**Hand-over note: servo motor for a machine rental firm**

The customer rents out machine tools and packaging lines. Feed axes are moved from one machine to the next by whichever fitter is on site, and they get knocked, hosed and miswired. They want an AC servo motor with a holding brake, multiturn feedback and a terminal box. With the machine builders who would also take it, we expect 5,000 a year.

**Drive and machine (fixed)**
- Drive: 400 V, three phases, 13 A lasting and 59 A peak; 24 V for the brake; 7 V at 10 kHz for a resolver; 8 V and a data line.
- Mounting: bore 110 H7, four M10 on a 165 mm circle.
- Hubs: bore 24 mm, 50 mm long, 8 mm key.
- Screened cables of 11.6 to 12.6 mm and 8.6 to 9.6 mm, arriving from the flange end.

**Performance**
- 12 N m at standstill, 43 N m peak; 3,200 rpm working, 5,000 rpm limit.
- Hold 18 N m with the power off.
- No visible marks from torque pulsing at slow feed.
- Know its turn after eight years without power.
- 1,000 N across the middle of the shaft end and 200 N along it, either way. Bearings to last 15,000 hours at a mean 1,500 rpm.

**Surroundings and handling**
- IP65, coolant and oil, 40 °C air.
- At most 155 mm wide, 345 mm behind the mounting face and 120 mm above the shaft's axis.
- At most 17 kg, so that one fitter can lift it.
- Once a cable is made up, no motor swap may cross a lead.
- A worn shaft seal must be replaceable without opening the motor.

**Cost:** 450 euros at the works, brake and feedback included.

We have our own machining, presswork, winding and assembly, and the usual suppliers for castings, forgings, extrusions, mouldings, rubber, sheet metal, boards, heat treatment, plating and paint.

## Design

## What the axis asks

Four cases size the motor: 12 N m without end, which is heat; 43 N m for moments, which is current and key pressure; 5,000 rpm, which tries to throw the magnets off; and 1,000 N on the shaft end with 200 N of thrust, which is bearing life. Stations below count rearward from the mounting face.

## Torque within 155 mm and 17 kg

A closed motor without a fan can carry roughly 11 kPa of shear in its gap. A rotor 84 mm across and 100 mm long gives 12 / (2π × 0.042² × 0.1) = 10.8 kPa.

| Choice | Taken | Alternative | Why it loses |
|---|---|---|---|
| Rotor | 84 × 100 mm | 70 mm across | The same shear needs 144 mm of length; the motor grows from 311.5 to 355.5 mm, over 345 |
| Poles | eight | four | Twice the flux per pole needs a yoke of 14.8 mm, not 7.4. The stack grows to 140 mm across and gains 2.4 kg: over 17 kg |
| Housing | extruded tube between two cast ends | one long casting | 1° of draft over 190 mm is 3.3 mm a side to bore away |
| Turn memory | small controller and lithium cell | geared counter | Needs no cell, but adds a gear train to the cost |
| Cable connection | keyed plugs | screw terminals | Any core fits any screw at every swap |

Each phase has four coils of 15 turns, three 0.9 mm wires in parallel. I estimate 1.05 N m per ampere cold and 0.95 with hot magnets, so 12 N m takes 12.6 A. The peak should need about 48 A, with some saturation. At 3,200 rpm the motor generates 1.05 × 335 / √3 = 203 V between leads, of the 400 V.

## A rotor skewed against cogging

With 24 slots, cogging repeats every 15°. The core is four packs, each turned 3.75° from the last, so their pulses largely cancel. One straight key still serves them all: each sheet has four keyways, 93.75° apart, and each pack uses the next one.

Thirty-two arc magnets sit between ribs on the core under a 0.4 mm glass bandage. At 5,000 rpm a 16 g magnet pulls 0.016 × 524² × 0.040 = 176 N. A ring of eight puts 8 × 176 / 2π = 224 N into about 10 mm² of bandage: 22 MPa.

## Heat, and parts that must keep their grip

A phase has about 0.19 Ω cold. Hot, the winding loses 3 × 12.6² × 0.19 × 1.4 = 127 W, which leaves through the housing and flange. The stack is therefore shrunk into aluminium with 0.2 mm of interference. Aluminium outgrows it by 0.00143 mm a kelvin, so the least fit of 0.18 holds to about 145 °C, less what the stack's own tolerance takes, which is still to be set. The housing may pass 100 °C, so seals are FKM and the feedback electronics need high-temperature grades. That includes the board's plugs and sockets, rated to 125 °C; the common JST PH kind stops at 85 °C. The housing can also burn the fitter who lifts the motor off, and a shroud would keep the heat in, so a hot-surface sign sits beside the rating plate. Three thermistors trip the drive at 155 °C.

## Bearings and thrust

Bearing centres lie at stations 20 and 248.5. The 1,000 N at station −25 puts 1,000 × 273.5 / 228.5 = 1,197 N on the front bearing, plus some 30 N of rotor weight.

The front bearing is fixed. The rear one slides against a wave spring giving 260 N, more than the 200 N that may push the shaft inward. An outward pull adds to the spring: 460 N. The front equivalent load is then 0.56 × 1,230 + 1.8 × 460 = 1,520 N. A 6206 (19.5 kN) lasts about 23,000 hours at 1,500 rpm; a 6205 (14 kN), whose thrust factor is 1.65, lasts only about 10,000. The rear bearing, lightly loaded, is a 6205.

At the 24 mm shaft shoulder bending is 25 N m / 1,357 mm³ = 18 MPa. Peak torque presses 43 / 0.012 = 3,580 N on 32 × 3 mm of key: 37 MPa. Bending and peak torsion together make 33 MPa, trebled for the sharp corner 99, against about 250 of fatigue strength in C45; the key yields near 300.

## Brake in the bearing's bore

The bought brake lies between rotor and rear bearing and pilots in the bearing's own bore, so one cut centres both. Springs of about 880 N on two faces at 31.5 mm mean radius, with friction of 0.4, hold 2 × 0.4 × 880 × 0.0315 = 22 N m.

## Wiring by strangers

The lid carries the cable outlet. Outlet plate, gasket and plugs stay on the cable with it: the fitter undoes four lid screws and two screen screws, unplugs four plugs and moves the lot to the next motor. Each plug goes in one way round only and fits no other socket. The two small plugs have fingers 2.45 mm wide. Signal cells at the same 3 mm pitch would be 2.55 mm wide and let them in, which would leave the signal plug without a place; at a pitch of 2.5 mm the cells are 2.13 mm wide and stop them. The signal plug's own fingers stand 0.48 mm apart, too close to straddle the small sockets' outer walls of 0.68 mm or the 0.86 mm between the power socket's cells. The finer contacts may cost another crimping tool.

One rubber block seals and grips both cables inside the lid's nose. Two glands would stand out in front and be knocked.

The phase leads run from the rear end turns through a cast channel over the brake. The power socket, 27.3 mm over its ears, passes a ramp, 28 mm wide at its top, into the box with its leads on. A plastic duct keeps the leads off the moving armature. Feedback wires go down through a separate window with a grommet.

## Pieces and processes

| Piece | Material | Process | What it asks of the shape |
|---|---|---|---|
| Front flange, rear shield, rear cover, box lid, outlet plate | A380 | die-cast; seats machined, outlet plate only drilled | draft, even walls, 0.5 mm stock on seats; slides for box and lid nose |
| Housing | 6063-T6 | extruded, sawn, bored, tapped | one section throughout |
| Stator and rotor sheets | M400-50A, 0.5 mm | one common die | rotor sheet, 39.3 mm in radius, fits inside the 42.6 mm stator bore |
| Shaft | C45 | turned, seats ground | diameters fall both ways from one collar |
| Balancing plates | stainless 303 | turned | plain rings |
| Contact carrier | DX51D | stamped, bent | one bend |
| Lead duct | PA6-GF30 V0 | injection-moulded | open trough |
| Lid gasket; outlet gasket | FKM | die-cut; moulded | flat; stepped bores |
| Shaft cap | LDPE | injection-moulded | draft |
| Feedback board | FR4 | placed and soldered | notches for wires |

Bearings, brake, resolver, magnets, connectors, seals, spring and screws are bought. Wire is bought and wound here.

## Building and service

The stator drops into the hot housing. The rotor, carrying the flange, stands on its shaft end; the housing comes down over it, then the brake hub. Rear bearing, brake and duct are already in the shield, which is pressed home through the bearing's inner ring, so the force runs down the shaft and not through the front balls. Resolver, board, cover, contacts and lid follow.

The shaft seal goes in from the front once the motor is closed, and comes out that way. The cell is under the rear cover, which has two pry notches.

## Check against the brief

| Target | Verdict |
|---|---|
| 12 N m at 13 A; 43 N m at 59 A | 12.6 A and about 48 A estimated, the first only 3% inside: field and heat must be calculated before release; torque and temperature rise in 40 °C air to be tested |
| 3,200 and 5,000 rpm | 317 V at 5,000 rpm, before the winding's drop under load, which has to be worked out; bandage at 22 MPa of several hundred; overspeed to be tested |
| Hold 18 N m | 22 N m calculated; to be tested |
| No marks at slow feed | to be tested |
| Turn kept eight years | 0.55 Ah / 4 µA = 15.7 years before self-discharge; the board's circuit isn't in the model yet and must show the 4 µA; to be tested hot |
| 24 V; 7 V at 10 kHz | met: brake and resolver are bought for these |
| Shaft loads, 15,000 h | fatigue life met by calculation, about 23,000 h; life of the grease when hot to be tested; inward thrust missed with the shaft up |
| IP65 | to be tested |
| 155 wide, 345 behind, 120 above | met: 140, 311.5 and 105.2 mm |
| 17 kg | about 15 kg calculated; to be weighed |
| Mounting, hub, cables | met: spigot 110 j6, 11 mm holes on 165; shaft end 24 × 50, 8 mm key; gasket bores narrow from 12.8 to 10.2 and from 9.8 to 7.2 mm |
| No crossed lead at a swap | met by the drawn sizes; each plug to be tried in every other socket |
| Seal from outside | met: with the key out it slides off over the 24 mm shaft end |
| 450 euros | not costed; the extruded housing, common die and cell-backed counter serve it, but pieces, labour and tools over 5,000 a year must be priced |

Weak spots, the first two still open:
- With tolerances and heat the spring may fall to 220 N, only a tenth over the thrust. With the shaft pointing up, the rotor's 54 N comes on top: 254 N, a miss, and the front bearing may then shift 0.15 mm back to its retaining ring. The spring must give more than that at its weakest, and bearing life be reworked.
- The balancing plates' least fit grips only to about 120 °C; if the rotor's heat, still to be worked out, goes higher, they need a tighter bore.
- Hot and at low voltage, the brake coil pulls about 1,100 N against 880 N of springs.
- The outlet gasket suits only the two stated cable ranges.

design.py (build123d, millimetres) builds the pieces and their assembly, and ends with product, the parts list, where each made piece names the folder of its shop programs. Its other words: bodies: what moves as one, the first standing still; joins: how the copies of a body hold; joints: a tree, each at 0 in the pose drawn; loose: taken away before the rest moves; flexible: thin and springy; cables: drawn only; order: each copy with the way it comes from, and how far; show: about six seconds of the product at work; stands: false if it is held, hung or bolted down; mounted: what a wall, door or bench holds; part_of: the larger machine; in_place: wound, tied or threaded where it sits; yearly: how many are made in a year; spec: the ratings, loads, sizes and flows of such a product; drives: what moves each axis; tolerances: datums, sizes and fits that matter, by piece. Part 1 of 3:

FILE: design.py
"""AC servo motor, frame 140: 12 N m, eight poles, holding brake, multiturn resolver, terminal box.

A station is a distance from the mounting face toward the rear; a height counts from the shaft's axis.
Pieces that lie about the shaft are built with Z along it, Y up and X across.
"""
import math

from build123d import *


# ---- Common
AXIS_HEIGHT = 70
STOCK = 0.5  # left on cast faces that are machined
LEAD_IN = 0.5
PILOT_PLAY = 0.03  # on the diameter
PRESS = 0.04  # on the shaft's diameter
K6 = 0.01  # bearing seats and shaft end, over the nominal size
CORD, GROOVE_W, GROOVE_DEPTH, GROOVE_AT = 2, 2.7, 1.6, 1.8  # O-rings on the pilots
PILOT_L = 7
GASKET, GASKET_GAP = 1.5, 1.2  # free and squeezed
CLEARANCE = {3: 3.4, 4: 4.5, 6: 6.6}
M3_HEAD, M4_HEAD = (5.5, 2.4, -2.8), (7, 3.25, -3.9)  # ISO 14580: across, high, socket
PITCH = {3: 0.5, 4: 0.7, 6: 1, 8: 1.25}

FLANGE, FLANGE_CORNER, FLANGE_T, FLANGE_BLEND = 140, 12, 14, 1.5
MOUNT_CIRCLE, MOUNT_HOLE = 165, 11
SPOT_FACE_D, SPOT_FACE_DEPTH = 18.5, 0.3  # for an ISO 4762 M10 screw on an ISO 7092 washer
SPIGOT_D, SPIGOT_L = 110, 3.5
UNDERCUT_L, UNDERCUT_DEPTH = 1, 0.2  # the wheel's run-out at the root of the ground spigot
EDGE_BREAK = 0.4  # on the cut edges that the fitter's hand meets
WEB_T, POCKET_DEPTH, RIB_T, RIB_TOP = 4, 10, 3, 19
FACE_RECESS = 1.5  # web, seal boss and seal lie behind the shaft's shoulder, clear of any hub that seats on it
SEAL_D, SEAL_W = 47, 7  # DIN 3760 lip seal 30 x 47 x 7
SEAL_FLOOR = FACE_RECESS + SEAL_W
THROAT_D, RELIEF_D, RELIEF_AT = 43, 56, 10.5  # the throat passes the opened shaft ring
FRONT_BEARING, FRONT_BEARING_AT = (30, 62, 16), 12  # 6206
HUB_D, HUB_END = 73, 35
BORE_RING_D, BORE_RING_T, BORE_GROOVE_W = 65, 2, 2.15  # DIN 472 for a 62 bore
SHAFT_RING_D, SHAFT_RING_T, SHAFT_GROOVE_W = 28.6, 1.5, 1.6  # DIN 471 for a 30 shaft
BOSS_D = 16.5

# ---- Housing
HOUSING_AT, HOUSING_L = 16, 190
SEAM = 0.5  # chamfer round the rear end, at the joint with the shield
BAND, BAND_HALF = 69.5, 24
STEP, STEP_FROM, STEP_TO = 64, 32, 42
CORNER_X, CORNER_Y, CORNER_BOSS, CORNER_ROOT = 56.5, 43.5, 5.5, 52.3
CORNER_SCREWS = [(i * CORNER_X, j * CORNER_Y) for i in (1, -1) for j in (1, -1)]
CORNER_SCREW_L, CORNER_TAP = 20, 17
END_BORE, STATOR_D, SHOULDER_BORE, EXTRUDED_BORE = 128, 125, 124, 122.5
# The stack is shrunk into the housing at 160 C. Aluminium outgrows it by 0.00143 mm a kelvin, so the least fit, 0.18, grips to 145 C;
# at 110 C it still holds ten times the peak torque.
STATOR_SHRINK = 0.2  # on the stack's diameter
STATOR_KEY_W, STATOR_KEY_R, STATOR_KEY_PLAY = 8, 63.5, 0.2  # turns the leads to the top as the stack drops in

# ---- Rear shield; its own sizes count from its seat on the housing
SHIELD_AT = HOUSING_AT + HOUSING_L
SHIELD_T, SHIELD_L = 6, 97.5
CONE_D, CONE_END, TUBE_FRONT_D, TUBE_REAR_D = 128, 17, 111.6, 107.6
COVER_SCREWS = [(i * 32, j * 45) for i in (1, -1) for j in (1, -1)]
RIB_FRONT_R, RIB_REAR_R, RIB_BLEND = 7.5, 4.6, 1.5
RIB_CORE_D, RIB_CORE_L = 9.4, 42
BRAKE_SEAT, BRAKE_SEAT_D, WALL_END = 32, 94, 36.5
REAR_BEARING, REAR_BEARING_AT = (25, 52, 15), 35  # 6205
SPRING_FLOOR, SHOULDER_D = 54.5, 42
# the wave spring keeps the front bearing on its shoulder against the rated thrust
SPRING_RIMS, SPRING_STRIP, SPRING_WAVES, SPRING_TURNS, SPRING_FREE = (43.2, 50.8), 0.8, 3.5, 3, 9.3
RESOLVER_FLOOR, RESOLVER_SEAT, RESOLVER_SEAT_D, REAR_HUB_D = 56.5, 64.5, 74, 61
COVER_BORE = 102
BRAKE_SCREWS = [(40, 0), (0, 40), (-40, 0), (0, -40)]
BRAKE_DOWEL, DOWEL_D, DOWEL_L = (28.3, -28.3), 4, 8  # turns the brake's leads to the top
RESOLVER_SCREWS = [(16, 28), (-16, -28)]
BOARD_SCREWS = [(i * 36, j * 21) for i in (1, -1) for j in (1, -1)]
BOARD_SEAT, POST_D = 83, 7
TAP_DEPTH = {3: 8, 4: 10.5}
# a channel over the brake, wide enough for the stator's leads with their sockets on, ends in a ramp up into the box
CHANNEL_HALF, CHANNEL_EAVES, CHANNEL_ROOF, CHANNEL_LEAN, HUMP_R, HUMP_HALF = 16.7, 57, 59, 3, 63, 20
RAMP_FOOT, RAMP_TOP, RAMP_RUN, RAMP_W = 47.5, 57, 6.5, 28
DUCT_FROM, DUCT_FLOOR_END, DUCT_END, DUCT_WALL, DUCT_PLAY = -6, 15, 31, 1.4, 0.3
DUCT_UNDER, DUCT_TOP, DUCT_BARB, DUCT_BARB_AT, DUCT_BARB_L, DUCT_BARB_UNDER = 46.6, 56, 0.6, 15.4, 7, 54.6

# ---- Terminal box, by stations and heights
BOX_AT, BOX_TOP = 259, 79
LID_SCREW_X, LID_SCREW_Y, BOX_CORNER = 37, 22.5, 5.25
LID_SCREWS = [(i * LID_SCREW_X, j * LID_SCREW_Y) for i in (1, -1) for j in (1, -1)]
BOX_L, BOX_W = 2 * (LID_SCREW_X + BOX_CORNER), 2 * (LID_SCREW_Y + BOX_CORNER)
BOX_WALL, BOX_POST, BOX_FOOT = 3.8, 3.8, 42
FEEDBACK_WINDOW = (290.5, 9, 25)  # station, length, width
GROMMET_T, GROMMET_LIP = 0.6, 0.9
CARRIER_AT, CARRIER_SEAT = 246, 70  # its front face and its underside
CARRIER_SCREWS = [(x, j * 17.5) for x in (12, 39) for j in (1, -1)]
EARTH_AT, EARTH_Y, EARTH_SEAT, EARTH_BOSS_D, EARTH_SCREW_L = 264, 4, 57.5, 9, 10
LID_SEAT = BOX_TOP + GASKET_GAP  # four corner pads, which the lid is screwed down on
PAD_LINE = LID_SCREW_X + LID_SCREW_Y  # the pads end on diagonals through the screws
LID_H, LID_RIM, LID_WALL, LID_EDGE, LID_DRAFT = 25, 4.5, 2.5, 3.3, 2
LID_FRONT, LID_REAR = -59, 36.6
SNOUT_HALF, HOOD_HALF, HOOD_END_HALF, RECESS_R, HOOD_CORNER = 26.4, 25.2, 14.6, 4.8, 4.6
TUNNEL_W, TUNNEL_H, TUNNEL_CORNER, TUNNEL_L = 33, 19, 5, 16.5  # the pocket that the outlet gasket fills
CHEEK_POCKET_Y, CHEEK_POCKET_L = 21.1, 14.5
LUG_L, LUG_FROM, LUG_H, LUG_PLAY = 4, 17.7, 8, 0.5
OUTLET_T = 5.6
OUTLET_SCREWS = [(i * 21.5, LID_H / 2 + j * 8) for i in (1, -1) for j in (1, -1)]
# The outlet plate squeezes the gasket in its pocket, as a gland does. A lip in each bore seals on the cable and grips it; before the lips the rubber has room to swell.
ENTRIES = {12: 7.2, 9: -8.6}  # for the power cable, 11.6 to 12.6 across, and the feedback cable, 8.6 to 9.6; and their places
ENTRY_ROOM, ENTRY_MOUTH, ENTRY_LIP = 1.4, 0.8, -1.8  # on that size: holes in the metal, and both ends of the gasket's bores
LIP_L, LIP_LEAD_IN, GASKET_DRAFT = 4.5, 2.5, 0.5
TUNNEL_PLAY, TUNNEL_SQUEEZE = 0.8, 1  # round the gasket, and along it
PLUG_HEAD = 5

# ---- Rear cover
COVER_AT = SHIELD_AT + SHIELD_L
COVER_T, EAR_T = 4, 3
COVER_DISH, COVER_WALL, COVER_PILOT_L = 8, 2.5, 6
PRY_W, PRY_H, PRY_DEPTH = 10, 1.5, 1.8  # notches for a screwdriver, at the top and underneath

# ---- Stator
STACK_AT, STACK_L, LAMINATION = 60, 100, 0.5
LAMINATIONS = round(STACK_L / LAMINATION)
STATOR_BORE, SLOTS, COIL_SPAN = 85.2, 24, 3
SLOT_MOUTH, SLOT_NECK, SLOT_FRONT, SLOT_BACK = (42, 1.25), (43.6, 1.25), (44.5, 2.9), (55.2, 4.3)  # radius, half width
LINER_T, LINER_CUFF, WEDGE_BACK = 0.25, 2, 45.5
COIL_BACK, OUTER_TIER_FROM, OUTER_TIER_TO, BAND_T = 54.7, 55.2, 60.4, 0.4  # three radii, and the band's thickness
TIER_START, OUTER_TIER_END, INNER_TIER_END = 4, 16, 24  # beyond the stack

# ---- Rotor
POLES, SEGMENTS, MAGNET_ARC, MAGNET_L = 8, 4, 39, 24.5
CORE_D, MAGNET_T, BANDAGE_T = 77, 3.1, 0.4
CORE_HOLE_CIRCLE, CORE_HOLE_D = 56, 10
INTERLOCK_CIRCLE, INTERLOCK_D, INTERLOCK_H = 64, 3, 0.25  # half-sheared pegs that lock the sheets into packs in the die
INDEX_R, INDEX_D = 25, 2.5  # marks the first keyway, and takes the pin of the jig that clocks each pack
BALANCE_T = 6
MAGNETS_D = CORE_D + 2 * MAGNET_T
BALANCE_D = MAGNETS_D - 0.1  # room for the bandage's resin

# ---- Shaft: end to DIN 748, key to DIN 6885-1, centre hole to DIN 332-2
END_D, END_L = 24, 50
KEY_W, KEY_H, KEY_DEPTH = 8, 7, 4
END_KEY_L, HUB_KEY_L = 40, 18
COLLAR_D, CORE_SEAT_D, NECK_D, HUB_SEAT_D, SPACER_D, TAIL_D = 38, 34, 33.5, 30, 22, 17
END_TAP, TAIL_TAP = 19, 20
CAP_WALL, CAP_L, CAP_AT = 0.9, 48, -52
CAP_PLAY, CAP_RIB_R, CAP_RIB_L, CAP_BITE, CAP_LEAD_IN = 0.3, 0.9, 24, 0.4, 4

# ---- Brake and feedback
BRAKE_D, BRAKE_BORE, BRAKE_BODY_L, BRAKE_PILOT_L = 92, 46, 22, 2
BRAKE_GAP, ARMATURE_T, DISC_T, DISC_D, COUNTER_T = 0.2, 4.8, 4, 76, 3
BRAKE_COIL, BRAKE_SPRING_CIRCLE, BRAKE_SPRING_D, BRAKE_SPRING_DEPTH = (58, 73, 16), 82, 6, 12
PILLAR_CIRCLE, PILLAR_D, BRAKE_TAP = 84, 6, 9
BRAKE_HUB_AT, BRAKE_HUB_L, BRAKE_HUB_SQUARE, BRAKE_HUB_CORNER = 200, 20, 38, 11  # the disc passes over the hub's retaining ring
RESOLVER_D, RESOLVER_BORE, RESOLVER_GAP, RESOLVER_L, RESOLVER_FLANGE = 52.4, 32, 0.4, 19, (73, 2)  # size 21
WASHER_D, WASHER_T = 22, 2  # ISO 7094
BOARD_D, BOARD_T, BOARD_NOTCH = 92, 1.6, 34
PLUG_PITCH, SOCKET_DEPTH, SOCKET_H, PLUG_OUT = 2, 7.6, 4.8, 2.5  # the board's connectors, side entry
CELL_AT, CELL_D, CELL_H, CELL_FLOOR = (-22, 0), 24.5, 5, 1.5  # CR2450

# ---- Contact carrier: a deck with an upstand at its front, about the lower edge of its front face
CARRIER_L, CARRIER_W, CARRIER_H, CARRIER_T, CARRIER_BEND, CARRIER_CUT, CARRIER_CORNER = 47, 43, 21, 1.5, 1.5, 4, 3
SCREEN_SCREWS = [(j * 17.5, 15) for j in (1, -1)]  # across and up: they take the lugs of the cables' screens
CONNECTORS = {"Power": (5.7, 4, 1), "Thermistor": (3, 2, 1), "Brake": (3, 1, 2), "Signal": (2.5, 5, 2)}  # pitch, columns, rows; the signal cells are too narrow for the small plugs
SOCKET_LENGTHS = {5.7: (10, 13, 9), 3: (7.5, 9.5, 8), 2.5: (7.5, 9.5, 8)}  # by pitch: before the panel's face, from there to the mouth, and the plug beyond it
CONTACT_CELL, CONTACT_KEY = 0.85, 0.3  # a cell's width, of the pitch; its cut corners, of that width
EAR_OUT, CATCH_W, CATCH_H, CATCH_BITE, PANEL_PLAY = 0.7, 2, 1.2, 0.6, 0.1
POWER_SOCKET_UP = 12.5  # in the upstand
DECK_SOCKETS = {"Thermistor": (25, -15.5, 180), "Brake": (25, 15.5, -90), "Signal": (39, 0, -90)}  # place in the deck, and turn
LUG_T, LOCK_WASHER_T, LUG_REACH, LUG_AXIS = 0.8, 0.8, 14, 1.9
RATING_PLATE, RATING_PLATE_AT = (70, 36, 0.2), 120
HOT_SIGN, HOT_SIGN_AT = (36, 0.2), 180  # side of the triangle and thickness; station

# ---- Stations that follow
FRONT_BEARING_END = FRONT_BEARING_AT + FRONT_BEARING[2]
STACK_END = STACK_AT + STACK_L
BRAKE_AT = SHIELD_AT + BRAKE_SEAT - BRAKE_BODY_L
ARMATURE_AT = BRAKE_AT - BRAKE_GAP - ARMATURE_T
DISC_AT = ARMATURE_AT - DISC_T
HUB_RING_AT = BRAKE_HUB_AT + BRAKE_HUB_L
REAR_SEAT_AT = SHIELD_AT + REAR_BEARING_AT
REAR_SEAT_END = REAR_SEAT_AT + REAR_BEARING[2]
SPRING_ROOM = SHIELD_AT + SPRING_FLOOR - REAR_SEAT_END
TAIL_AT = SHIELD_AT + RESOLVER_FLOOR
TAIL_END = TAIL_AT + RESOLVER_L - 0.5
BOARD_AT = SHIELD_AT + BOARD_SEAT
OUTLET_AT = BOX_AT + LID_FRONT - GASKET_GAP - OUTLET_T
KEYWAYS = [(-END_L / 2, END_KEY_L, END_D), (STACK_AT + STACK_L / 2, STACK_L, CORE_SEAT_D), (BRAKE_HUB_AT + BRAKE_HUB_L / 2, HUB_KEY_L, HUB_SEAT_D)]  # station, length, shaft
SLOT_ANGLE = 360 / SLOTS
SLOT_TURN = SLOT_ANGLE / 2  # puts an inner coil at the top
SKEW = SLOT_ANGLE / SEGMENTS  # from one ring of magnets to the next: one slot in all, which cancels cogging
UP = (Align.CENTER, Align.CENTER, Align.MIN)
DOWN = (Align.CENTER, Align.CENTER, Align.MAX)


# ---------------------------------------------------------------- sketches
def outline(points, plane=Plane.XY):
    """A face through corners (u, v) or (u, v, radius)."""
    if sum(a[0] * b[1] - b[0] * a[1] for a, b in zip(points, points[1:] + points[:1])) < 0:
        points = points[::-1]
    with BuildSketch() as sketch:
        Polygon(*[p[:2] for p in points], align=None)
        for p in points:
            if len(p) > 2:
                fillet(sketch.vertices().sort_by_distance((p[0], p[1], 0))[0], p[2])
    return plane * sketch.sketch.face()


def section(points):
    """A half section (radius, z), to be revolved about Z."""
    return outline(points, Plane.XZ)


def both_sides(half):
    """Corners above the u axis, and their mirror image below it."""
    return half + [(p[0], -p[1], *p[2:]) for p in half[::-1]]


def four_ways(quarter):
    return both_sides(quarter + [(-p[0], *p[1:]) for p in quarter[::-1]])


def lean(depth, degrees):
    return depth * math.tan(math.radians(degrees))


def polar(radius, degrees):
    return radius * math.cos(math.radians(degrees)), radius * math.sin(math.radians(degrees))


def drafted(face, height, degrees, edge=0):
    """A block that rises along Z from a face, with drafted sides and, if asked, a rounded top edge."""
    with BuildPart() as block:
        extrude(face, amount=height, dir=(0, 0, 1))
        draft(block.faces().filter_by(Plane.XY, reverse=True), Plane.XY.offset(face.center().Z), degrees)
        if edge:
            fillet(block.edges().group_by(Axis.Z)[-1], edge)
    return block.part


def level(height):
    """A level plane in the rear shield, about the middle of the box: u toward the rear, v across."""
    return Plane((0, height, BOX_AT - SHIELD_AT), x_dir=(0, 0, 1), z_dir=(0, 1, 0))


def tapped(size, depth):
    """Half section of a blind tapped hole, down from z = 0, with its drilled end."""
    core, end = (size - PITCH[size]) / 2, depth + 3 * PITCH[size]
    return section([(0, 0), (size / 2, 0), (size / 2, -depth), (core, -depth), (core, -end), (0, -end - lean(core, 20))])


def tapped_holes(size, depth, places):
    with BuildPart() as hole:
        revolve(tapped(size, depth), Axis.Z)
    return [place * hole.part for place in places]


def pilot(diameter, seat, way, length=PILOT_L):
    """Outline of a pilot with its O-ring groove and lead-in, from its tip to its seat."""
    r, floor = (diameter - PILOT_PLAY) / 2, diameter / 2 - GROOVE_DEPTH
    steps = [(r - LEAD_IN, length), (r, length - LEAD_IN), (r, GROOVE_AT + GROOVE_W), (floor, GROOVE_AT + GROOVE_W), (floor, GROOVE_AT), (r, GROOVE_AT), (r, 0)]
    return [(radius, seat + way * z) for radius, z in steps]


RIBBED = four_ways([
    (BAND, BAND_HALF, 1), (STEP, STEP_FROM, 2), (STEP, STEP_TO - 1, 0.6), (CORNER_X + CORNER_BOSS, STEP_TO, 1.6), (CORNER_X + CORNER_BOSS, CORNER_Y + CORNER_BOSS, 5),
    (CORNER_ROOT, CORNER_Y + CORNER_BOSS, 2), (STEP_TO, STEP, 1), (STEP_FROM, STEP, 2), (BAND_HALF, BAND, 1)])


BOX_EDGE = four_ways([(BOX_L / 2, BOX_W / 2, BOX_CORNER)])


def tub_corners(inset=0):
    """The inside of the box base, which steps round the four screw posts."""
    x, y, post = BOX_L / 2 - BOX_WALL - inset, BOX_W / 2 - BOX_WALL - inset, BOX_POST + inset
    return four_ways([(x, LID_SCREW_Y - post, 1.2), (LID_SCREW_X - post, LID_SCREW_Y - post, BOX_POST), (LID_SCREW_X - post, y, 1.2)])


# ---------------------------------------------------------------- front flange
FLANGE_FACE = [(SPIGOT_D / 2 - LEAD_IN, -SPIGOT_L), (SPIGOT_D / 2, LEAD_IN - SPIGOT_L), (SPIGOT_D / 2, -UNDERCUT_L),
               (SPIGOT_D / 2 - UNDERCUT_DEPTH, lean(UNDERCUT_DEPTH, 60) - UNDERCUT_L), (SPIGOT_D / 2 - UNDERCUT_DEPTH, 0)]
SPIGOT_BORE = SPIGOT_D / 2 - WEB_T + 0.5  # radius at its mouth, as cast
SPIGOT_MOUTH = [(SPIGOT_BORE + EDGE_BREAK, -SPIGOT_L), (SPIGOT_BORE - EDGE_BREAK, 2 * EDGE_BREAK - SPIGOT_L)]
FLANGE_PILOT = pilot(END_BORE, HOUSING_AT, 1)
SEAL_BORE = [(SEAL_D / 2 + LEAD_IN, FACE_RECESS), (SEAL_D / 2, FACE_RECESS + 1), (SEAL_D / 2, SEAL_FLOOR)]
FRONT_SEAT = [(FRONT_BEARING[1] / 2 + LEAD_IN, HUB_END), (FRONT_BEARING[1] / 2, HUB_END - 1), (FRONT_BEARING[1] / 2, FRONT_BEARING_AT),
              (RELIEF_D / 2, FRONT_BEARING_AT), (RELIEF_D / 2, RELIEF_AT), (THROAT_D / 2, RELIEF_AT), (THROAT_D / 2, SEAL_FLOOR - 1)]
MOUNT_HOLES = [polar(MOUNT_CIRCLE / 2, 45 + 90 * k) for k in range(4)]


def flange_casting():
    spigot, hub, seat, seal, rim = SPIGOT_D / 2, HUB_D / 2, FRONT_BEARING[1] / 2, SEAL_D / 2, END_BORE / 2
    face, top, tip, web = -STOCK, HOUSING_AT + STOCK, HOUSING_AT + PILOT_L + STOCK, FACE_RECESS + WEB_T
    with BuildPart() as flange:
        with BuildSketch(Plane.XY.offset(face)):
            Rectangle(FLANGE + 10, FLANGE + 10)
        extrude(amount=FLANGE_T + STOCK)
        extrude(outline(RIBBED, Plane.XY.offset(FLANGE_T)), amount=top - FLANGE_T)
        fillet(flange.faces().filter_by(Plane.XY).sort_by(Axis.Z)[1].inner_wires()[0].edges(), FLANGE_BLEND)
        with BuildSketch(Plane.XY.offset(face)):
            RectangleRounded(FLANGE + 0.1, FLANGE + 0.1, FLANGE_CORNER)
        extrude(amount=top + 1, taper=1, mode=Mode.INTERSECT)
        with Locations((0, 0, face)):
            Cylinder(rim - 3, top + 1, align=UP, mode=Mode.SUBTRACT)
        # spigot, web, seal boss, bearing hub and pilot
        revolve(section([
            (THROAT_D / 2 - 0.6, SEAL_FLOOR - STOCK), (seal - 0.9, SEAL_FLOOR - STOCK), (seal - 0.4, FACE_RECESS), (seal + WEB_T, FACE_RECESS), (seal + WEB_T + 0.5, 6.5, 1.5), (hub - 5, 6.5, 1.5), (hub - 4.5, FACE_RECESS, 1),
            (spigot - WEB_T, FACE_RECESS, 1), (SPIGOT_BORE, -SPIGOT_L - STOCK), (spigot + 0.4, -SPIGOT_L - STOCK), (spigot + 0.7, face), (rim - 2, face), (rim - 2, top),
            (rim + 0.8, top), (rim + 0.4, tip), (rim - 4.6, tip), (rim - 5.1, top - 1, 2), (spigot + 0.9, POCKET_DEPTH + 2, 2), (spigot + 0.5, web, 2),
            (hub + 1.1, web, 2), (hub, HUB_END + STOCK), (seat - 0.3, HUB_END + STOCK),
            (seat - 1.1, FRONT_BEARING_AT + STOCK), (RELIEF_D / 2 - 0.4, FRONT_BEARING_AT + STOCK), (RELIEF_D / 2 - 0.6, RELIEF_AT + STOCK), (THROAT_D / 2 - 0.3, RELIEF_AT + STOCK)]), Axis.Z)
        # ribs from hub to pilot
        for k in range(8):
            rib = outline([(-RIB_T / 2 - 0.4, web - 1), (RIB_T / 2 + 0.4, web - 1), (RIB_T / 2 - 0.3, RIB_TOP), (0.3 - RIB_T / 2, RIB_TOP)], Plane.YZ.offset(hub - 1))
            extrude(rib.rotate(Axis.Z, 22.5 + 45 * k), amount=rim - 3 - hub)
        # pockets that keep the plate's walls even and take the heads of the corner screws
        with BuildSketch(Plane.XY.offset(face), mode=Mode.PRIVATE) as pockets:
            RectangleRounded(FLANGE - 2 * WEB_T, FLANGE - 2 * WEB_T, FLANGE_CORNER - WEB_T)
            Circle(spigot + WEB_T, mode=Mode.SUBTRACT)
            with Locations(*MOUNT_HOLES):
                Circle(BOSS_D / 2, mode=Mode.SUBTRACT)
            with PolarLocations(MOUNT_CIRCLE / 2 - 10, 8, 45):
                Rectangle(BOSS_D + 20, WEB_T, mode=Mode.SUBTRACT)
            fillet(pockets.vertices(), 1.6)
        for pocket in pockets.sketch.faces():
            add(drafted(pocket, POCKET_DEPTH + STOCK, 3, 0.6), mode=Mode.SUBTRACT)
        with Locations(*[(x, y, face) for x, y in MOUNT_HOLES]):
            Cone(MOUNT_HOLE / 2 - 0.25, MOUNT_HOLE / 2 - 0.95, FLANGE_T + STOCK, align=UP, mode=Mode.SUBTRACT)
    return flange.part


def faces_at(part, z):
    return part.faces().filter_by(Plane.XY).filter_by_position(Axis.Z, z - 0.01, z + 0.01)


def open_edges(flange):
    """The mounting face's rim, pockets and holes, and the holes' other ends."""
    face = faces_at(flange, 0)[0]
    mouths = [wire for wire in face.inner_wires() if wire.bounding_box().size.X < SPIGOT_D / 2]
    mouths += [spot.inner_wires()[0] for spot in faces_at(flange, FLANGE_T - SPOT_FACE_DEPTH)]
    return [edge for wire in (face.outer_wire(), *mouths) for edge in wire.edges()]


def make_front_flange():
    far, tip = FLANGE, HOUSING_AT + PILOT_L
    with BuildPart() as flange:
        add(flange_casting())
        revolve(section([(0, SPIGOT_MOUTH[-1][1]), *SPIGOT_MOUTH[::-1], *FLANGE_FACE, (far, 0), (far, -10), (0, -10)]), Axis.Z, mode=Mode.SUBTRACT)
        revolve(section([(0, HUB_END), (HUB_D / 2 + 5, HUB_END), (HUB_D / 2 + 5, tip), *FLANGE_PILOT, (far, HOUSING_AT), (far, 40), (0, 40)]), Axis.Z, mode=Mode.SUBTRACT)
        revolve(section([(0, FACE_RECESS), *SEAL_BORE, (0, SEAL_FLOOR)]), Axis.Z, mode=Mode.SUBTRACT)
        revolve(section([(0, HUB_END), *FRONT_SEAT, (0, SEAL_FLOOR - 1)]), Axis.Z, mode=Mode.SUBTRACT)
        with Locations((0, 0, FRONT_BEARING_END)):
            Cylinder(BORE_RING_D / 2, BORE_GROOVE_W, align=UP, mode=Mode.SUBTRACT)
        with Locations(*MOUNT_HOLES):
            Hole(MOUNT_HOLE / 2)
            with Locations((0, 0, FLANGE_T - SPOT_FACE_DEPTH)):
                Cylinder(SPOT_FACE_D / 2, HOUSING_AT, align=UP, mode=Mode.SUBTRACT)
        with Locations(*CORNER_SCREWS):
            Hole(CLEARANCE[6] / 2)
        chamfer(open_edges(flange.part), EDGE_BREAK)
    return flange.part


# ---------------------------------------------------------------- housing
FRONT_BORES = [(END_BORE / 2 + LEAD_IN, 0), (END_BORE / 2, 1.2), (END_BORE / 2, PILOT_L + 2), (SHOULDER_BORE / 2, PILOT_L + 2)]
REAR_BORES = [(END_BORE / 2 + LEAD_IN, HOUSING_L), (END_BORE / 2, HOUSING_L - 1.2), (END_BORE / 2, STACK_END - HOUSING_AT + 4), (STATOR_D / 2, STACK_END - HOUSING_AT),
              (STATOR_D / 2, STACK_AT - HOUSING_AT), (SHOULDER_BORE / 2, STACK_AT - HOUSING_AT)]


def make_housing():
    with BuildPart() as housing:
        extrude(outline(RIBBED), amount=HOUSING_L)
        chamfer(housing.edges().group_by(Axis.Z)[-1], SEAM)
        revolve(section([(0, HOUSING_L), *REAR_BORES, *FRONT_BORES[::-1], (0, 0)]), Axis.Z, mode=Mode.SUBTRACT)
        # the stator's keyway runs out into both end bores, clear of the O-rings
        Box(STATOR_KEY_R, STATOR_KEY_W, HOUSING_L, align=(Align.MIN, Align.CENTER, Align.MIN), mode=Mode.SUBTRACT)
        # screw ports, tapped at both ends
        with Locations(*CORNER_SCREWS):
            Cylinder((6 - PITCH[6]) / 2, HOUSING_L, align=UP, mode=Mode.SUBTRACT)
        with Locations(*[(x, y, z) for x, y in CORNER_SCREWS for z in (0, HOUSING_L - CORNER_TAP)]):
            Cylinder(6 / 2, CORNER_TAP, align=UP, mode=Mode.SUBTRACT)
    return housing.part


# ---------------------------------------------------------------- rear shield
SHIELD_PILOT = pilot(END_BORE, 0, -1)
REAR_SEAT = [(REAR_BEARING[1] / 2 + LEAD_IN, BRAKE_SEAT), ((REAR_BEARING[1] + 2 * K6) / 2, BRAKE_SEAT + LEAD_IN), ((REAR_BEARING[1] + 2 * K6) / 2, SPRING_FLOOR),
             (SHOULDER_D / 2, SPRING_FLOOR), (SHOULDER_D / 2, RESOLVER_FLOOR + 1)]
RESOLVER_BORE_LINE = [(RESOLVER_D / 2 + LEAD_IN, RESOLVER_SEAT), (RESOLVER_D / 2, RESOLVER_SEAT - LEAD_IN), (RESOLVER_D / 2, RESOLVER_FLOOR)]
COVER_BORE_LINE = [(COVER_BORE / 2 + LEAD_IN, SHIELD_L), (COVER_BORE / 2, SHIELD_L - 1.2), (COVER_BORE / 2, SHIELD_L - COVER_PILOT_L - LEAD_IN)]
SHIELD_SKIN = [(CONE_D / 2, SHIELD_T - 1), (TUBE_FRONT_D / 2, CONE_END, 4), (TUBE_REAR_D / 2, SHIELD_L + STOCK)]
# the rooms for brake and feedback, as cast
BRAKE_ROOM = [(0, -PILOT_L - STOCK), (END_BORE / 2 - 5.2, -PILOT_L - STOCK), (END_BORE / 2 - 5.8, 3, 4), (TUBE_FRONT_D / 2 - 3.4, CONE_END - 3, 6), (TUBE_FRONT_D / 2 - 4.1, BRAKE_SEAT - STOCK, 2),
              (REAR_BEARING[1] / 2 - 0.3, BRAKE_SEAT - STOCK), (REAR_BEARING[1] / 2 - 1.1, SPRING_FLOOR - STOCK), (SHOULDER_D / 2 - 0.3, SPRING_FLOOR - STOCK), (SHOULDER_D / 2 - 0.7, RESOLVER_FLOOR + STOCK), (0, RESOLVER_FLOOR + STOCK)]
FEEDBACK_ROOM = [(0, RESOLVER_FLOOR + STOCK), (RESOLVER_D / 2 - 0.8, RESOLVER_FLOOR + STOCK), (RESOLVER_D / 2 - 0.3, RESOLVER_SEAT + STOCK), (REAR_HUB_D / 2, RESOLVER_SEAT + STOCK), (REAR_HUB_D / 2 + 1, WALL_END, 1.5),
                 (COVER_BORE / 2 - 1.4, WALL_END, 1.5), (COVER_BORE / 2 - 0.3, SHIELD_L + STOCK), (0, SHIELD_L + STOCK)]


def post(place, toward, diameter, height, plane):
    """Foot and top of a drafted post on that plane, tied by a web to the wall at `toward`."""
    faces = []
    for z, d in ((0, diameter + 2 * lean(height, 1.5)), (height, diameter)):
        with BuildSketch(plane.offset(z)) as sketch:
            SlotCenterPoint(((place[0] + toward[0]) / 2, (place[1] + toward[1]) / 2), place, d)
        faces.append(sketch.sketch.face())
    return faces


def gasket_bed(height, stock=0):
    """What lies between the four pads of the box's rim."""
    reach = PAD_LINE - stock * math.sqrt(2)
    return outline([(reach, 0), (0, reach), (-reach, 0), (0, -reach)], level(height))


def round_housing():
    """Cone and tube, with a blended rib for each cover screw."""
    start, end, wall = SHIELD_T - 1, SHIELD_L + STOCK, BOX_W / 2 - 1.5
    with BuildPart() as housing:
        revolve(section([(0, start), *SHIELD_SKIN, (0, end)]), Axis.Z)
        for x, y in COVER_SCREWS:
            side = math.copysign(1, x)
            for z, r in ((start, RIB_FRONT_R), (end, RIB_REAR_R)):
                with BuildSketch(Plane.XY.offset(z)):
                    if y > 0:  # the upper ribs run square into the wall of the box
                        add(outline([(x + side * r, 0.7 * y), (x + side * r, y + r, r), (side * wall, y + r), (side * wall, 0.7 * y)]))
                    else:
                        SlotCenterPoint((x, 0.85 * y), (x, y), 2 * r)
            loft()
            fillet([e for e in housing.edges(Select.NEW) if SHIELD_T < e.center().Z < SHIELD_L and abs(abs(e.center().X) - wall) > 0.01], RIB_BLEND)
    return housing.part


def channel_hump():
    """Roofs the channel between the plate and the box, under the lid's snout"""
    with BuildPart() as hump:
        extrude(outline(both_sides([(HUMP_R + 1, HUMP_HALF), (BOX_FOOT, HUMP_HALF + lean(HUMP_R - BOX_FOOT, 3))]), Plane((0, 0, SHIELD_T - 1), x_dir=(0, 1, 0), z_dir=(0, 0, 1))),
                amount=BOX_AT - BOX_L / 2 - SHIELD_AT - SHIELD_T + 2)
        Cylinder(HUMP_R, SHIELD_L, align=UP, mode=Mode.INTERSECT)
    return hump.part


def channel_half_width(height, z):
    return CHANNEL_HALF - lean(height - BOX_FOOT, CHANNEL_LEAN) + lean(BRAKE_SEAT - z, 1)


def shield_outside():
    """The shield as one solid, before its rooms are cored."""
    end, top = SHIELD_L + STOCK, LID_SEAT + STOCK
    with BuildPart() as shield:
        # box base: an open tub whose floor is the round housing
        with BuildSketch(level(BOX_FOOT)):
            flare = lean(top - BOX_FOOT, 1)
            RectangleRounded(BOX_L + 2 * flare, BOX_W + 2 * flare, BOX_CORNER + flare)
        with BuildSketch(level(top)):
            RectangleRounded(BOX_L, BOX_W, BOX_CORNER)
        loft()
        loft([outline(tub_corners(lean(top - BOX_FOOT, 1.5)), level(BOX_FOOT)), outline(tub_corners(), level(top))], mode=Mode.SUBTRACT)
        extrude(gasket_bed(BOX_TOP + STOCK, 0.5), amount=GASKET_GAP + 1, taper=-10, mode=Mode.SUBTRACT)
        for x, y in CARRIER_SCREWS:
            x += CARRIER_AT - BOX_AT
            loft(post((x, y), (x, 1.28 * y), POST_D, CARRIER_SEAT - BOX_FOOT, level(BOX_FOOT)))
        with Locations(level(BOX_FOOT) * Pos(EARTH_AT - BOX_AT, EARTH_Y)):
            Cone(EARTH_BOSS_D / 2 + 1, EARTH_BOSS_D / 2, EARTH_SEAT + STOCK - BOX_FOOT, align=UP)
        add(round_housing())
        add(channel_hump())
        add(drafted(outline(RIBBED, Plane.XY.offset(-STOCK)), SHIELD_T + STOCK, 1.5))
        with Locations(*[level(top).location * Pos(x, y) for x, y in LID_SCREWS], *[Pos(x, y, end) for x, y in COVER_SCREWS]):  # cored leads for the drill
            Cone(1.3, 1.55, 5, align=DOWN, mode=Mode.SUBTRACT)
        with Locations((0, 0, -PILOT_L - STOCK)):
            Cone(END_BORE / 2 + 0.4, END_BORE / 2 + 0.8, PILOT_L, align=UP)
    return shield.part


def brake_room():
    with BuildPart() as room:
        revolve(section(BRAKE_ROOM), Axis.Z)
        # the ribs are cored from the front: a channel as far as the wall, then a pin
        start = -PILOT_L - STOCK
        with BuildSketch(Plane.XY.offset(start)):
            for x, y in COVER_SCREWS:
                SlotCenterPoint((0.92 * x, 0.92 * y), (x, y), RIB_CORE_D)
        extrude(amount=BRAKE_SEAT - STOCK - start, taper=1)
        with Locations(*[(x, y, BRAKE_SEAT - STOCK) for x, y in COVER_SCREWS]):
            Cone(RIB_CORE_D / 2 - 0.75, RIB_CORE_D / 2 - 1.6, RIB_CORE_L, align=UP)
        # the channel for the leads breaks through the floor of the box
        for z in (start, BRAKE_SEAT - STOCK):
            rise = lean(BRAKE_SEAT - z, 1)
            arch = [(BOX_FOOT, channel_half_width(BOX_FOOT, z)), (CHANNEL_EAVES + rise, channel_half_width(CHANNEL_EAVES + rise, z), 1.5), (CHANNEL_ROOF + rise, CHANNEL_HALF / 2 - 1, 10)]
            with BuildSketch(Plane((0, 0, z), x_dir=(0, 1, 0), z_dir=(0, 0, 1))):
                add(outline(both_sides(arch)))
        loft()
    return room.part


def feedback_room():
    with BuildPart() as room:
        revolve(section(FEEDBACK_ROOM), Axis.Z)
        for x, y in BOARD_SCREWS:
            loft(post((x, y), (1.2 * x, 1.2 * y), POST_D, BOARD_SEAT - WALL_END + 1, Plane.XY.offset(WALL_END - 1)), mode=Mode.SUBTRACT)
        with Locations(*[(x, y, WALL_END - 1) for x, y in RESOLVER_SCREWS]):
            Cone(POST_D / 2 + 1.5, POST_D / 2 + 0.5, RESOLVER_SEAT + STOCK - WALL_END + 1, align=UP, mode=Mode.SUBTRACT)
    return room.part


def floor_windows():
    """The ramp at the end of the channel, and the way for the feedback wires"""
    station, length, width = FEEDBACK_WINDOW
    with BuildPart() as windows:
        with BuildSketch(level(RAMP_TOP + 4)):
            with Locations((station - BOX_AT, 0)):
                RectangleRounded(length + 1, width + 1, 3)
        extrude(amount=-16, taper=3)
        for height, run, width in ((RAMP_FOOT, -0.5, RAMP_W - 1), (RAMP_TOP, RAMP_RUN, RAMP_W)):
            with BuildSketch(level(height)):
                with Locations((SHIELD_AT + BRAKE_SEAT - STOCK + run - BOX_AT, 0)):
                    RectangleRounded(run + 8, width, 2, align=(Align.MAX, Align.CENTER))
        loft()
    return windows.part


def make_lead_duct():
    """A trough that slides into the channel over the brake. It keeps the leads off the armature; its barbs catch behind the box's front wall."""
    side = channel_half_width(DUCT_TOP, DUCT_END) - DUCT_PLAY
    foot, top, inner = side - lean(DUCT_BARB_UNDER - DUCT_UNDER, 1), side - lean(DUCT_TOP - DUCT_BARB_UNDER, 2), side - DUCT_WALL - 0.1
    floor, crest = DUCT_UNDER + DUCT_WALL, channel_half_width(DUCT_BARB_UNDER + 1, DUCT_BARB_AT) + DUCT_BARB
    half = [(DUCT_UNDER, foot), (DUCT_BARB_UNDER, side), (DUCT_TOP, top), (DUCT_TOP, inner + lean(DUCT_TOP - floor, 2)), (floor, inner, 0.8)]
    with BuildPart() as duct:
        extrude(outline(both_sides(half), Plane((0, 0, DUCT_FROM), x_dir=(0, 1, 0), z_dir=(0, 0, 1))), amount=DUCT_END - DUCT_FROM)
        # the floor stops short of the brake's own leads
        with Locations((0, 0, DUCT_FLOOR_END)):
            Box(2 * (inner - 0.8), 2 * DUCT_TOP, DUCT_END, align=UP, mode=Mode.SUBTRACT)
        for way in (1, -1):
            barb = [(DUCT_BARB_AT, way * (side - 0.5)), (DUCT_BARB_AT, way * crest), (DUCT_BARB_AT + 1, way * crest), (DUCT_BARB_AT + DUCT_BARB_L, way * (side - 0.5))]
            extrude(outline(barb, Plane((0, DUCT_BARB_UNDER, 0), x_dir=(0, 0, 1), z_dir=(0, 1, 0))), amount=DUCT_TOP - DUCT_BARB_UNDER)
        # two pads stand on the brake's counter plate and body, and bridge its armature
        with Locations(*[(0, DUCT_UNDER, station - SHIELD_AT) for station in (DISC_AT - COUNTER_T / 2, BRAKE_AT + COUNTER_T / 2 + 1)]):
            Box(8, DUCT_UNDER - BRAKE_D / 2, 2, align=(Align.CENTER, Align.MAX, Align.CENTER))
    return duct.part


def make_grommet(inner, outer):
    """A U-section strip round the feedback window, over a floor between those radii."""
    station, length, width = FEEDBACK_WINDOW
    z = station - SHIELD_AT
    with BuildPart() as grommet:
        with BuildSketch(level(BOX_FOOT)):
            with Locations((station - BOX_AT, 0)):
                RectangleRounded(length + 2 * GROMMET_LIP, width + 2 * GROMMET_LIP, 3 + GROMMET_LIP)
                RectangleRounded(length - 2 * GROMMET_T, width - 2 * GROMMET_T, 2, mode=Mode.SUBTRACT)
        extrude(amount=CARRIER_SEAT - BOX_FOOT)
        revolve(section([(inner - GROMMET_T, z - length), (outer + GROMMET_T, z - length), (outer + GROMMET_T, z + length), (inner - GROMMET_T, z + length)]), Axis.Z, mode=Mode.INTERSECT)
        add(shield_casting(), mode=Mode.SUBTRACT)
    return grommet.part


def shield_casting():
    with BuildPart() as shield:
        add(shield_outside())
        for core in (brake_room(), feedback_room(), floor_windows()):
            add(core, mode=Mode.SUBTRACT)
    return shield.part


def make_rear_shield():
    far = FLANGE
    with BuildPart() as shield:
        add(shield_casting())
        revolve(section([(0, -PILOT_L), *SHIELD_PILOT, (far, 0), (far, -10), (0, -10)]), Axis.Z, mode=Mode.SUBTRACT)
        revolve(section([(0, BRAKE_SEAT - 1), (BRAKE_SEAT_D / 2, BRAKE_SEAT - 1), (BRAKE_SEAT_D / 2, BRAKE_SEAT), *REAR_SEAT, (0, RESOLVER_FLOOR + 1)]), Axis.Z, mode=Mode.SUBTRACT)
        revolve(section([(0, RESOLVER_SEAT + 1), (RESOLVER_SEAT_D / 2, RESOLVER_SEAT + 1), (RESOLVER_SEAT_D / 2, RESOLVER_SEAT), *RESOLVER_BORE_LINE, (0, RESOLVER_FLOOR)]), Axis.Z, mode=Mode.SUBTRACT)
        revolve(section([(0, SHIELD_L + 1), (far, SHIELD_L + 1), (far, SHIELD_L), *COVER_BORE_LINE, (0, COVER_BORE_LINE[-1][1])]), Axis.Z, mode=Mode.SUBTRACT)
        with Locations(level(LID_SEAT)):
            Box(BOX_L + 2, BOX_W + 2, 1, align=UP, mode=Mode.SUBTRACT)
        extrude(gasket_bed(BOX_TOP), amount=GASKET_GAP, mode=Mode.SUBTRACT)
        with Locations(level(EARTH_SEAT) * Pos(EARTH_AT - BOX_AT, EARTH_Y)):
            Cylinder(EARTH_BOSS_D / 2 + 1, 1, align=UP, mode=Mode.SUBTRACT)
            Cylinder(4 / 2, 14, align=DOWN, mode=Mode.SUBTRACT)
        with Locations(*CORNER_SCREWS):
            Hole(CLEARANCE[6] / 2)
        with Locations(*[(x, y, BRAKE_SEAT) for x, y in BRAKE_SCREWS]):
            Cylinder(CLEARANCE[4] / 2, WALL_END - BRAKE_SEAT, align=UP, mode=Mode.SUBTRACT)
        with Locations((*BRAKE_DOWEL, BRAKE_SEAT)):
            Cylinder(DOWEL_D / 2, WALL_END - BRAKE_SEAT, align=UP, mode=Mode.SUBTRACT)
        add(tapped_holes(4, TAP_DEPTH[4], [Pos(x, y, SHIELD_L) for x, y in COVER_SCREWS] + [level(LID_SEAT).location * Pos(x, y) for x, y in LID_SCREWS]), mode=Mode.SUBTRACT)
        add(tapped_holes(3, TAP_DEPTH[3], [Pos(x, y, BOARD_SEAT) for x, y in BOARD_SCREWS] + [Pos(x, y, RESOLVER_SEAT) for x, y in RESOLVER_SCREWS]
                         + [level(CARRIER_SEAT).location * Pos(x + CARRIER_AT - BOX_AT, y) for x, y in CARRIER_SCREWS]), mode=Mode.SUBTRACT)
    return shield.part


# ---------------------------------------------------------------- rear cover
COVER_PILOT = pilot(COVER_BORE, 0, -1, COVER_PILOT_L)


def pry_notches():
    """The cover is levered off its O-ring here when the cell is changed"""
    with BuildPart() as notches:
        for angle in (90, -90):
            with BuildSketch(Plane.XY.offset(-STOCK).rotated((0, 0, angle)), mode=Mode.PRIVATE) as plan:
                with Locations((TUBE_REAR_D / 2 - PRY_DEPTH, 0)):
                    RectangleRounded(3 * PRY_DEPTH, PRY_W, 1, align=(Align.MIN, Align.CENTER))
            add(drafted(plan.sketch.face(), PRY_H + STOCK, 5))
    return notches.part


def cover_casting():
    rim, bore, tip = TUBE_REAR_D / 2, COVER_BORE / 2, -COVER_PILOT_L - STOCK
    with BuildPart() as cover:
        revolve(section([
            (0, COVER_DISH), (bore - 9, COVER_DISH, 4), (bore - 3.5, COVER_T, 2), (rim - 0.2, COVER_T, 1.5), (rim, -STOCK), (bore + 0.8, -STOCK), (bore + 0.4, tip), (bore - 4.2, tip),
            (bore - 4.8, 1, 2), (bore - 10, COVER_DISH - COVER_WALL, 2), (0, COVER_DISH - COVER_WALL)]), Axis.Z)
        with BuildSketch(Plane.XY.offset(-STOCK)):
            for x, y in COVER_SCREWS:
                SlotCenterPoint((x, 0.94 * y), (x, y), 2 * RIB_REAR_R)
        extrude(amount=EAR_T + STOCK, taper=3)
        with Locations(*[(x, y, EAR_T) for x, y in COVER_SCREWS]):
            Cone(4, 4.4, COVER_T, align=UP, mode=Mode.SUBTRACT)
        revolve(section([(0, tip), (bore - 4.2, tip), (bore - 4.8, 1, 2), (bore - 10, COVER_DISH - COVER_WALL, 2), (0, COVER_DISH - COVER_WALL)]), Axis.Z, mode=Mode.SUBTRACT)
        add(pry_notches(), mode=Mode.SUBTRACT)
    return cover.part


def make_rear_cover():
    with BuildPart() as cover:
        add(cover_casting())
        revolve(section([(0, -COVER_PILOT_L), *COVER_PILOT, (FLANGE, 0), (FLANGE, -10), (0, -10)]), Axis.Z, mode=Mode.SUBTRACT)
        with Locations(*COVER_SCREWS):
            Hole(CLEARANCE[4] / 2)
    return cover.part


# ---------------------------------------------------------------- lid and cable outlet
def hood_plan(wall=0):
    """The lid's hood from above, run on past its front; with a wall, the room inside it."""
    front, rear, end = LID_FRONT - 10, LID_REAR - wall, HOOD_END_HALF - 0.4 * wall
    snout, side = SNOUT_HALF - wall, HOOD_HALF - wall
    with BuildSketch() as plan:
        add(outline(both_sides([(rear, end, HOOD_CORNER + 1 - wall), (rear - side + end, side, HOOD_CORNER + 1 - wall), (-LID_SCREW_X, side), (-LID_SCREW_X, snout), (front, snout)])))
        with Locations((-LID_SCREW_X, LID_SCREW_Y), (-LID_SCREW_X, -LID_SCREW_Y)):
            Circle(RECESS_R + wall, mode=Mode.SUBTRACT)
        fillet([v for v in plan.vertices() if abs(v.X + LID_SCREW_X) < 10 and abs(v.Y) > LID_SCREW_Y], HOOD_CORNER - wall)
    return Plane.XY.offset(-STOCK) * plan.sketch.face()


def snout_corners():
    """The lid's front face: across, and up from its underside."""
    top = SNOUT_HALF - lean(LID_H, LID_DRAFT)
    return [(SNOUT_HALF, 0), (top, LID_H, LID_EDGE), (-top, LID_H, LID_EDGE), (-SNOUT_HALF, 0)]


def lid_room():
    with BuildPart() as room:
        add(drafted(hood_plan(LID_WALL), LID_H - LID_WALL + STOCK, LID_DRAFT, 0.8))
        split(bisect_by=Plane((BOX_WALL - BOX_L / 2, 0, 0), z_dir=(1, 0, -lean(1, LID_DRAFT))))
    return room.part


def lid_casting():
    front = Plane.YZ.offset(LID_FRONT)
    with BuildPart() as lid:
        add(drafted(hood_plan(), LID_H + STOCK, LID_DRAFT, LID_EDGE))
        split(bisect_by=front)
        add(drafted(outline(BOX_EDGE, Plane.XY.offset(-STOCK)), LID_RIM + STOCK, 3, 0.8))
        fillet([e for e in lid.edges(Select.NEW) if e.center().Z > 0], 0.7)
        # four lugs that place the outlet plate and stop it short of crushing its gasket
        with BuildSketch(front, mode=Mode.PRIVATE) as lugs:
            add(outline(snout_corners()))
            with Locations((0, LID_H / 2)):
                Rectangle(2 * LUG_FROM, 2 * LID_H, mode=Mode.SUBTRACT)
                Rectangle(2 * BOX_W, LID_H - 2 * LUG_H, mode=Mode.SUBTRACT)
            offset(amount=-0.1)
            fillet([v for v in lugs.vertices() if abs(v.X) < LUG_FROM + 1], 1)
        for lug in lugs.sketch.faces():
            extrude(lug if lug.normal_at().X < 0 else -lug, amount=LUG_L, taper=3)
        add(lid_room(), mode=Mode.SUBTRACT)
        # pocket for the outlet gasket, two holes in its floor, and a pocket in each cheek
        with BuildSketch(front):
            with Locations((0, LID_H / 2)):
                RectangleRounded(TUNNEL_W, TUNNEL_H, TUNNEL_CORNER)
        extrude(amount=TUNNEL_L, taper=LID_DRAFT, mode=Mode.SUBTRACT)
        for size, y in ENTRIES.items():
            with Locations(front.offset(TUNNEL_L).location * Pos(y, LID_H / 2)):
                Cone((size + ENTRY_ROOM) / 2, (size + ENTRY_ROOM) / 2 - lean(6, 3), 6, align=UP, mode=Mode.SUBTRACT)
        with BuildSketch(front):
            with Locations((CHEEK_POCKET_Y, LID_H / 2), (-CHEEK_POCKET_Y, LID_H / 2)):
                RectangleRounded(5.2, 8.2, 1.2)
        extrude(amount=CHEEK_POCKET_L, taper=2, mode=Mode.SUBTRACT)
    return lid.part

def make_box_lid():
    with BuildPart() as lid:
        add(lid_casting())
        split(bisect_by=Plane.XY)
        with Locations(*LID_SCREWS):
            Hole(CLEARANCE[4] / 2)
        add(tapped_holes(4, TAP_DEPTH[4], [Pos(LID_FRONT - LUG_L, y, z) * Rot(0, -90, 0) for y, z in OUTLET_SCREWS]), mode=Mode.SUBTRACT)
    return lid.part


def outlet_casting():
    """Z runs from the outer face toward the lid."""
    floor = OUTLET_T + GASKET_GAP - LUG_L
    with BuildPart() as plate:
        extrude(-outline([(x, y, *(r or [1])) for x, y, *r in snout_corners()], Plane.XY.offset(floor)), amount=floor, taper=3)
        x, y = LUG_FROM - LUG_PLAY, LID_H / 2 - LUG_H - LUG_PLAY
        cross = four_ways([(SNOUT_HALF - 0.7, y, 1), (x, y, 1), (x, LID_H / 2, 1)])
        extrude(outline(cross, Plane((0, LID_H / 2, floor))), amount=OUTLET_T - floor, taper=3)
        for size, x in ENTRIES.items():
            r = (size + ENTRY_ROOM) / 2
            with Locations((x, LID_H / 2)):
                Cone(r + lean(OUTLET_T, 3), r, OUTLET_T, align=UP, mode=Mode.SUBTRACT)
        fillet([e for mouth in plate.faces().sort_by(Axis.Z)[0].inner_wires() for e in mouth.edges()], 0.8)
    return plate.part


def make_outlet_plate():
    with BuildPart() as plate:
        add(outlet_casting())
        with Locations(*OUTLET_SCREWS):
            Hole(CLEARANCE[4] / 2)
    return plate.part


def beside_screw(along, inward, *radius):
    """A corner by a lid screw: along the pad's edge, and in from it."""
    return (LID_SCREW_X + (along - inward) / math.sqrt(2), LID_SCREW_Y - (along + inward) / math.sqrt(2), *radius)


# clear of the pads, and unbroken on the inner side of each screw
LID_GASKET_EDGE = four_ways([(BOX_L / 2, PAD_LINE - 0.3 - BOX_L / 2, 0.5), beside_screw(2.2, 0.2), beside_screw(2.2, 2.2, 1.9), beside_screw(-2.2, 2.2, 1.9), beside_screw(-2.2, 0.2),
                             (PAD_LINE - 0.3 - BOX_W / 2, BOX_W / 2, 0.5)])
OUTLET_GASKET_EDGE = four_ways([(SNOUT_HALF - 0.7, LID_H / 2 - LUG_H - 0.2, 1), (LUG_FROM - 0.2, LID_H / 2 - LUG_H - 0.2, 0.5), (LUG_FROM - 0.2, LID_H / 2, 1)])
OUTLET_GASKET_L = GASKET_GAP + TUNNEL_L + TUNNEL_SQUEEZE


def make_lid_gasket():
    with BuildPart() as gasket:
        with BuildSketch():
            add(outline(LID_GASKET_EDGE))
            add(outline(tub_corners()), mode=Mode.SUBTRACT)
        extrude(amount=GASKET)
    return gasket.part


def make_outlet_gasket():
    """A flange between plate and lid, and a block with a bore for each cable, which narrows to a lip; drawn at its free length."""
    with BuildPart() as gasket:
        extrude(outline(OUTLET_GASKET_EDGE), amount=GASKET)
        with BuildSketch(Plane.XY.offset(GASKET)):
            RectangleRounded(TUNNEL_W - 2 * TUNNEL_PLAY, TUNNEL_H - 2 * TUNNEL_PLAY, TUNNEL_CORNER - TUNNEL_PLAY)
        extrude(amount=OUTLET_GASKET_L - GASKET, taper=GASKET_DRAFT)
        for size, x in ENTRIES.items():
            mouth, lip, wide = (size + ENTRY_MOUTH) / 2, (size + ENTRY_LIP) / 2, OUTLET_GASKET_L - LIP_L - LIP_LEAD_IN
            bore = [(0, 0), (mouth, 0), (mouth - lean(wide, GASKET_DRAFT), wide), (lip + lean(LIP_L, GASKET_DRAFT), wide + LIP_LEAD_IN), (lip, OUTLET_GASKET_L), (0, OUTLET_GASKET_L)]
            revolve(section([(x + r, z) for r, z in bore]), Axis((x, 0, 0), (0, 0, 1)), mode=Mode.SUBTRACT)
    return gasket.part


def make_blanking_plug(size):
    """Stands in for a cable until the motor is wired; its head lies in the outlet plate."""
    r, head, length = size / 2, (size + 1) / 2, GASKET_GAP + TUNNEL_L + 2
    with BuildPart() as plug:
        revolve(section([(0, -PLUG_HEAD), (head, -PLUG_HEAD, 0.5), (head, 0), (r, 0), (r, length - 1), (r - 1, length), (0, length)]), Axis.Z)
    return plug.part


# ---------------------------------------------------------------- terminals
def connector_face(pitch, columns, rows):
    """Width and height of a connector's body."""
    return round((columns + 0.3) * pitch, 1), round((rows + 0.3) * pitch, 1)


def cut_out(name):
    """Corners of a socket's hole in the panel; the notch passes its catch and keys it."""
    width, height = connector_face(*CONNECTORS[name])
    x, y, notch = width / 2 + EAR_OUT + PANEL_PLAY, height / 2 + PANEL_PLAY, CATCH_W / 2 + 0.3
    half = [(x, -y), (x, y), (notch, y), (notch, y + CATCH_H + 0.3)]
    return [(u, v, 0.2) for u, v in half + [(-u, v) for u, v in half[::-1]]]


SOCKET_PLACES = {"Power": Plane((0, 0, POWER_SOCKET_UP), x_dir=(0, 1, 0), z_dir=(1, 0, 0)).location, **{name: Pos(x, y) * Rot(0, 0, turn) for name, (x, y, turn) in DECK_SOCKETS.items()}}
DECK_END = [(CARRIER_L, CARRIER_W / 2 - CARRIER_CUT, 2), (CARRIER_L - CARRIER_CUT, CARRIER_W / 2, 2)]  # clear of the lid's screw posts


def make_contact_carrier():
    """The sockets clip into its deck and upstand"""
    t, r, half = CARRIER_T, CARRIER_BEND, CARRIER_W / 2
    with BuildPart() as carrier:
        extrude(outline([(0, 0, r + t), (CARRIER_L, 0), (CARRIER_L, t), (t, t, r), (t, CARRIER_H), (0, CARRIER_H)], Plane.XZ), amount=half, both=True)
        fillet(carrier.edges().filter_by(Axis.X).group_by(Axis.Z)[-1], CARRIER_CORNER)
        extrude(outline(both_sides([*DECK_END, (-1, half)])), amount=CARRIER_H, mode=Mode.INTERSECT)
        for name, place in SOCKET_PLACES.items():
            extrude(place * outline(cut_out(name)), amount=t, mode=Mode.SUBTRACT)
        with Locations(*CARRIER_SCREWS):
            Cylinder(CLEARANCE[3] / 2, t, align=UP, mode=Mode.SUBTRACT)
        with Locations(*[Plane.YZ.location * Pos(y, z) for y, z in SCREEN_SCREWS]):
            Cylinder(3 / 2, t, align=UP, mode=Mode.SUBTRACT)
    return carrier.part


def keyed_cell(width):
    """A square with two corners cut, on the side away from the latch."""
    half, cut = width / 2, CONTACT_KEY * width
    side = [(half - cut, -half), (half, cut - half), (half, half)]
    return outline(side + [(-u, v) for u, v in side[::-1]])


def make_socket(name):
    """Z = 0 is the panel's face on the side of the leads. Two sprung ears hold it in the panel; its pins lie deep in their cells"""
    pitch, columns, rows = CONNECTORS[name]
    (width, height), (back, mouth, _) = connector_face(pitch, columns, rows), SOCKET_LENGTHS[pitch]
    side, hole = width / 2, width / 2 + EAR_OUT
    with BuildPart() as socket:
        with Locations((0, 0, -back)):
            Box(width, height, back + mouth, align=UP)
        stop = [(side, -1.5), (hole + 0.7, -1.5), (hole + 0.7, 0), (hole, 0), (hole, CARRIER_T - 0.4), (side, CARRIER_T - 0.4)]
        ear = [(hole + PANEL_PLAY + CATCH_BITE, CARRIER_T), (side, CARRIER_T + 7.5), (side, CARRIER_T + 5), (hole, CARRIER_T)]
        for way in (1, -1):
            for corners in (stop, ear):
                extrude(section([(way * x, z) for x, z in corners]), amount=1.5, both=True)
        extrude(outline([(height / 2, mouth - 3.5), (height / 2 + CATCH_H, mouth - 3.5), (height / 2, mouth - 0.5)], Plane.YZ), amount=CATCH_W / 2, both=True)
        with BuildSketch(Plane.XY.offset(mouth)):
            with GridLocations(pitch, pitch, columns, rows):
                add(keyed_cell(CONTACT_CELL * pitch))
        extrude(amount=-2 * pitch, mode=Mode.SUBTRACT)
    return socket.part
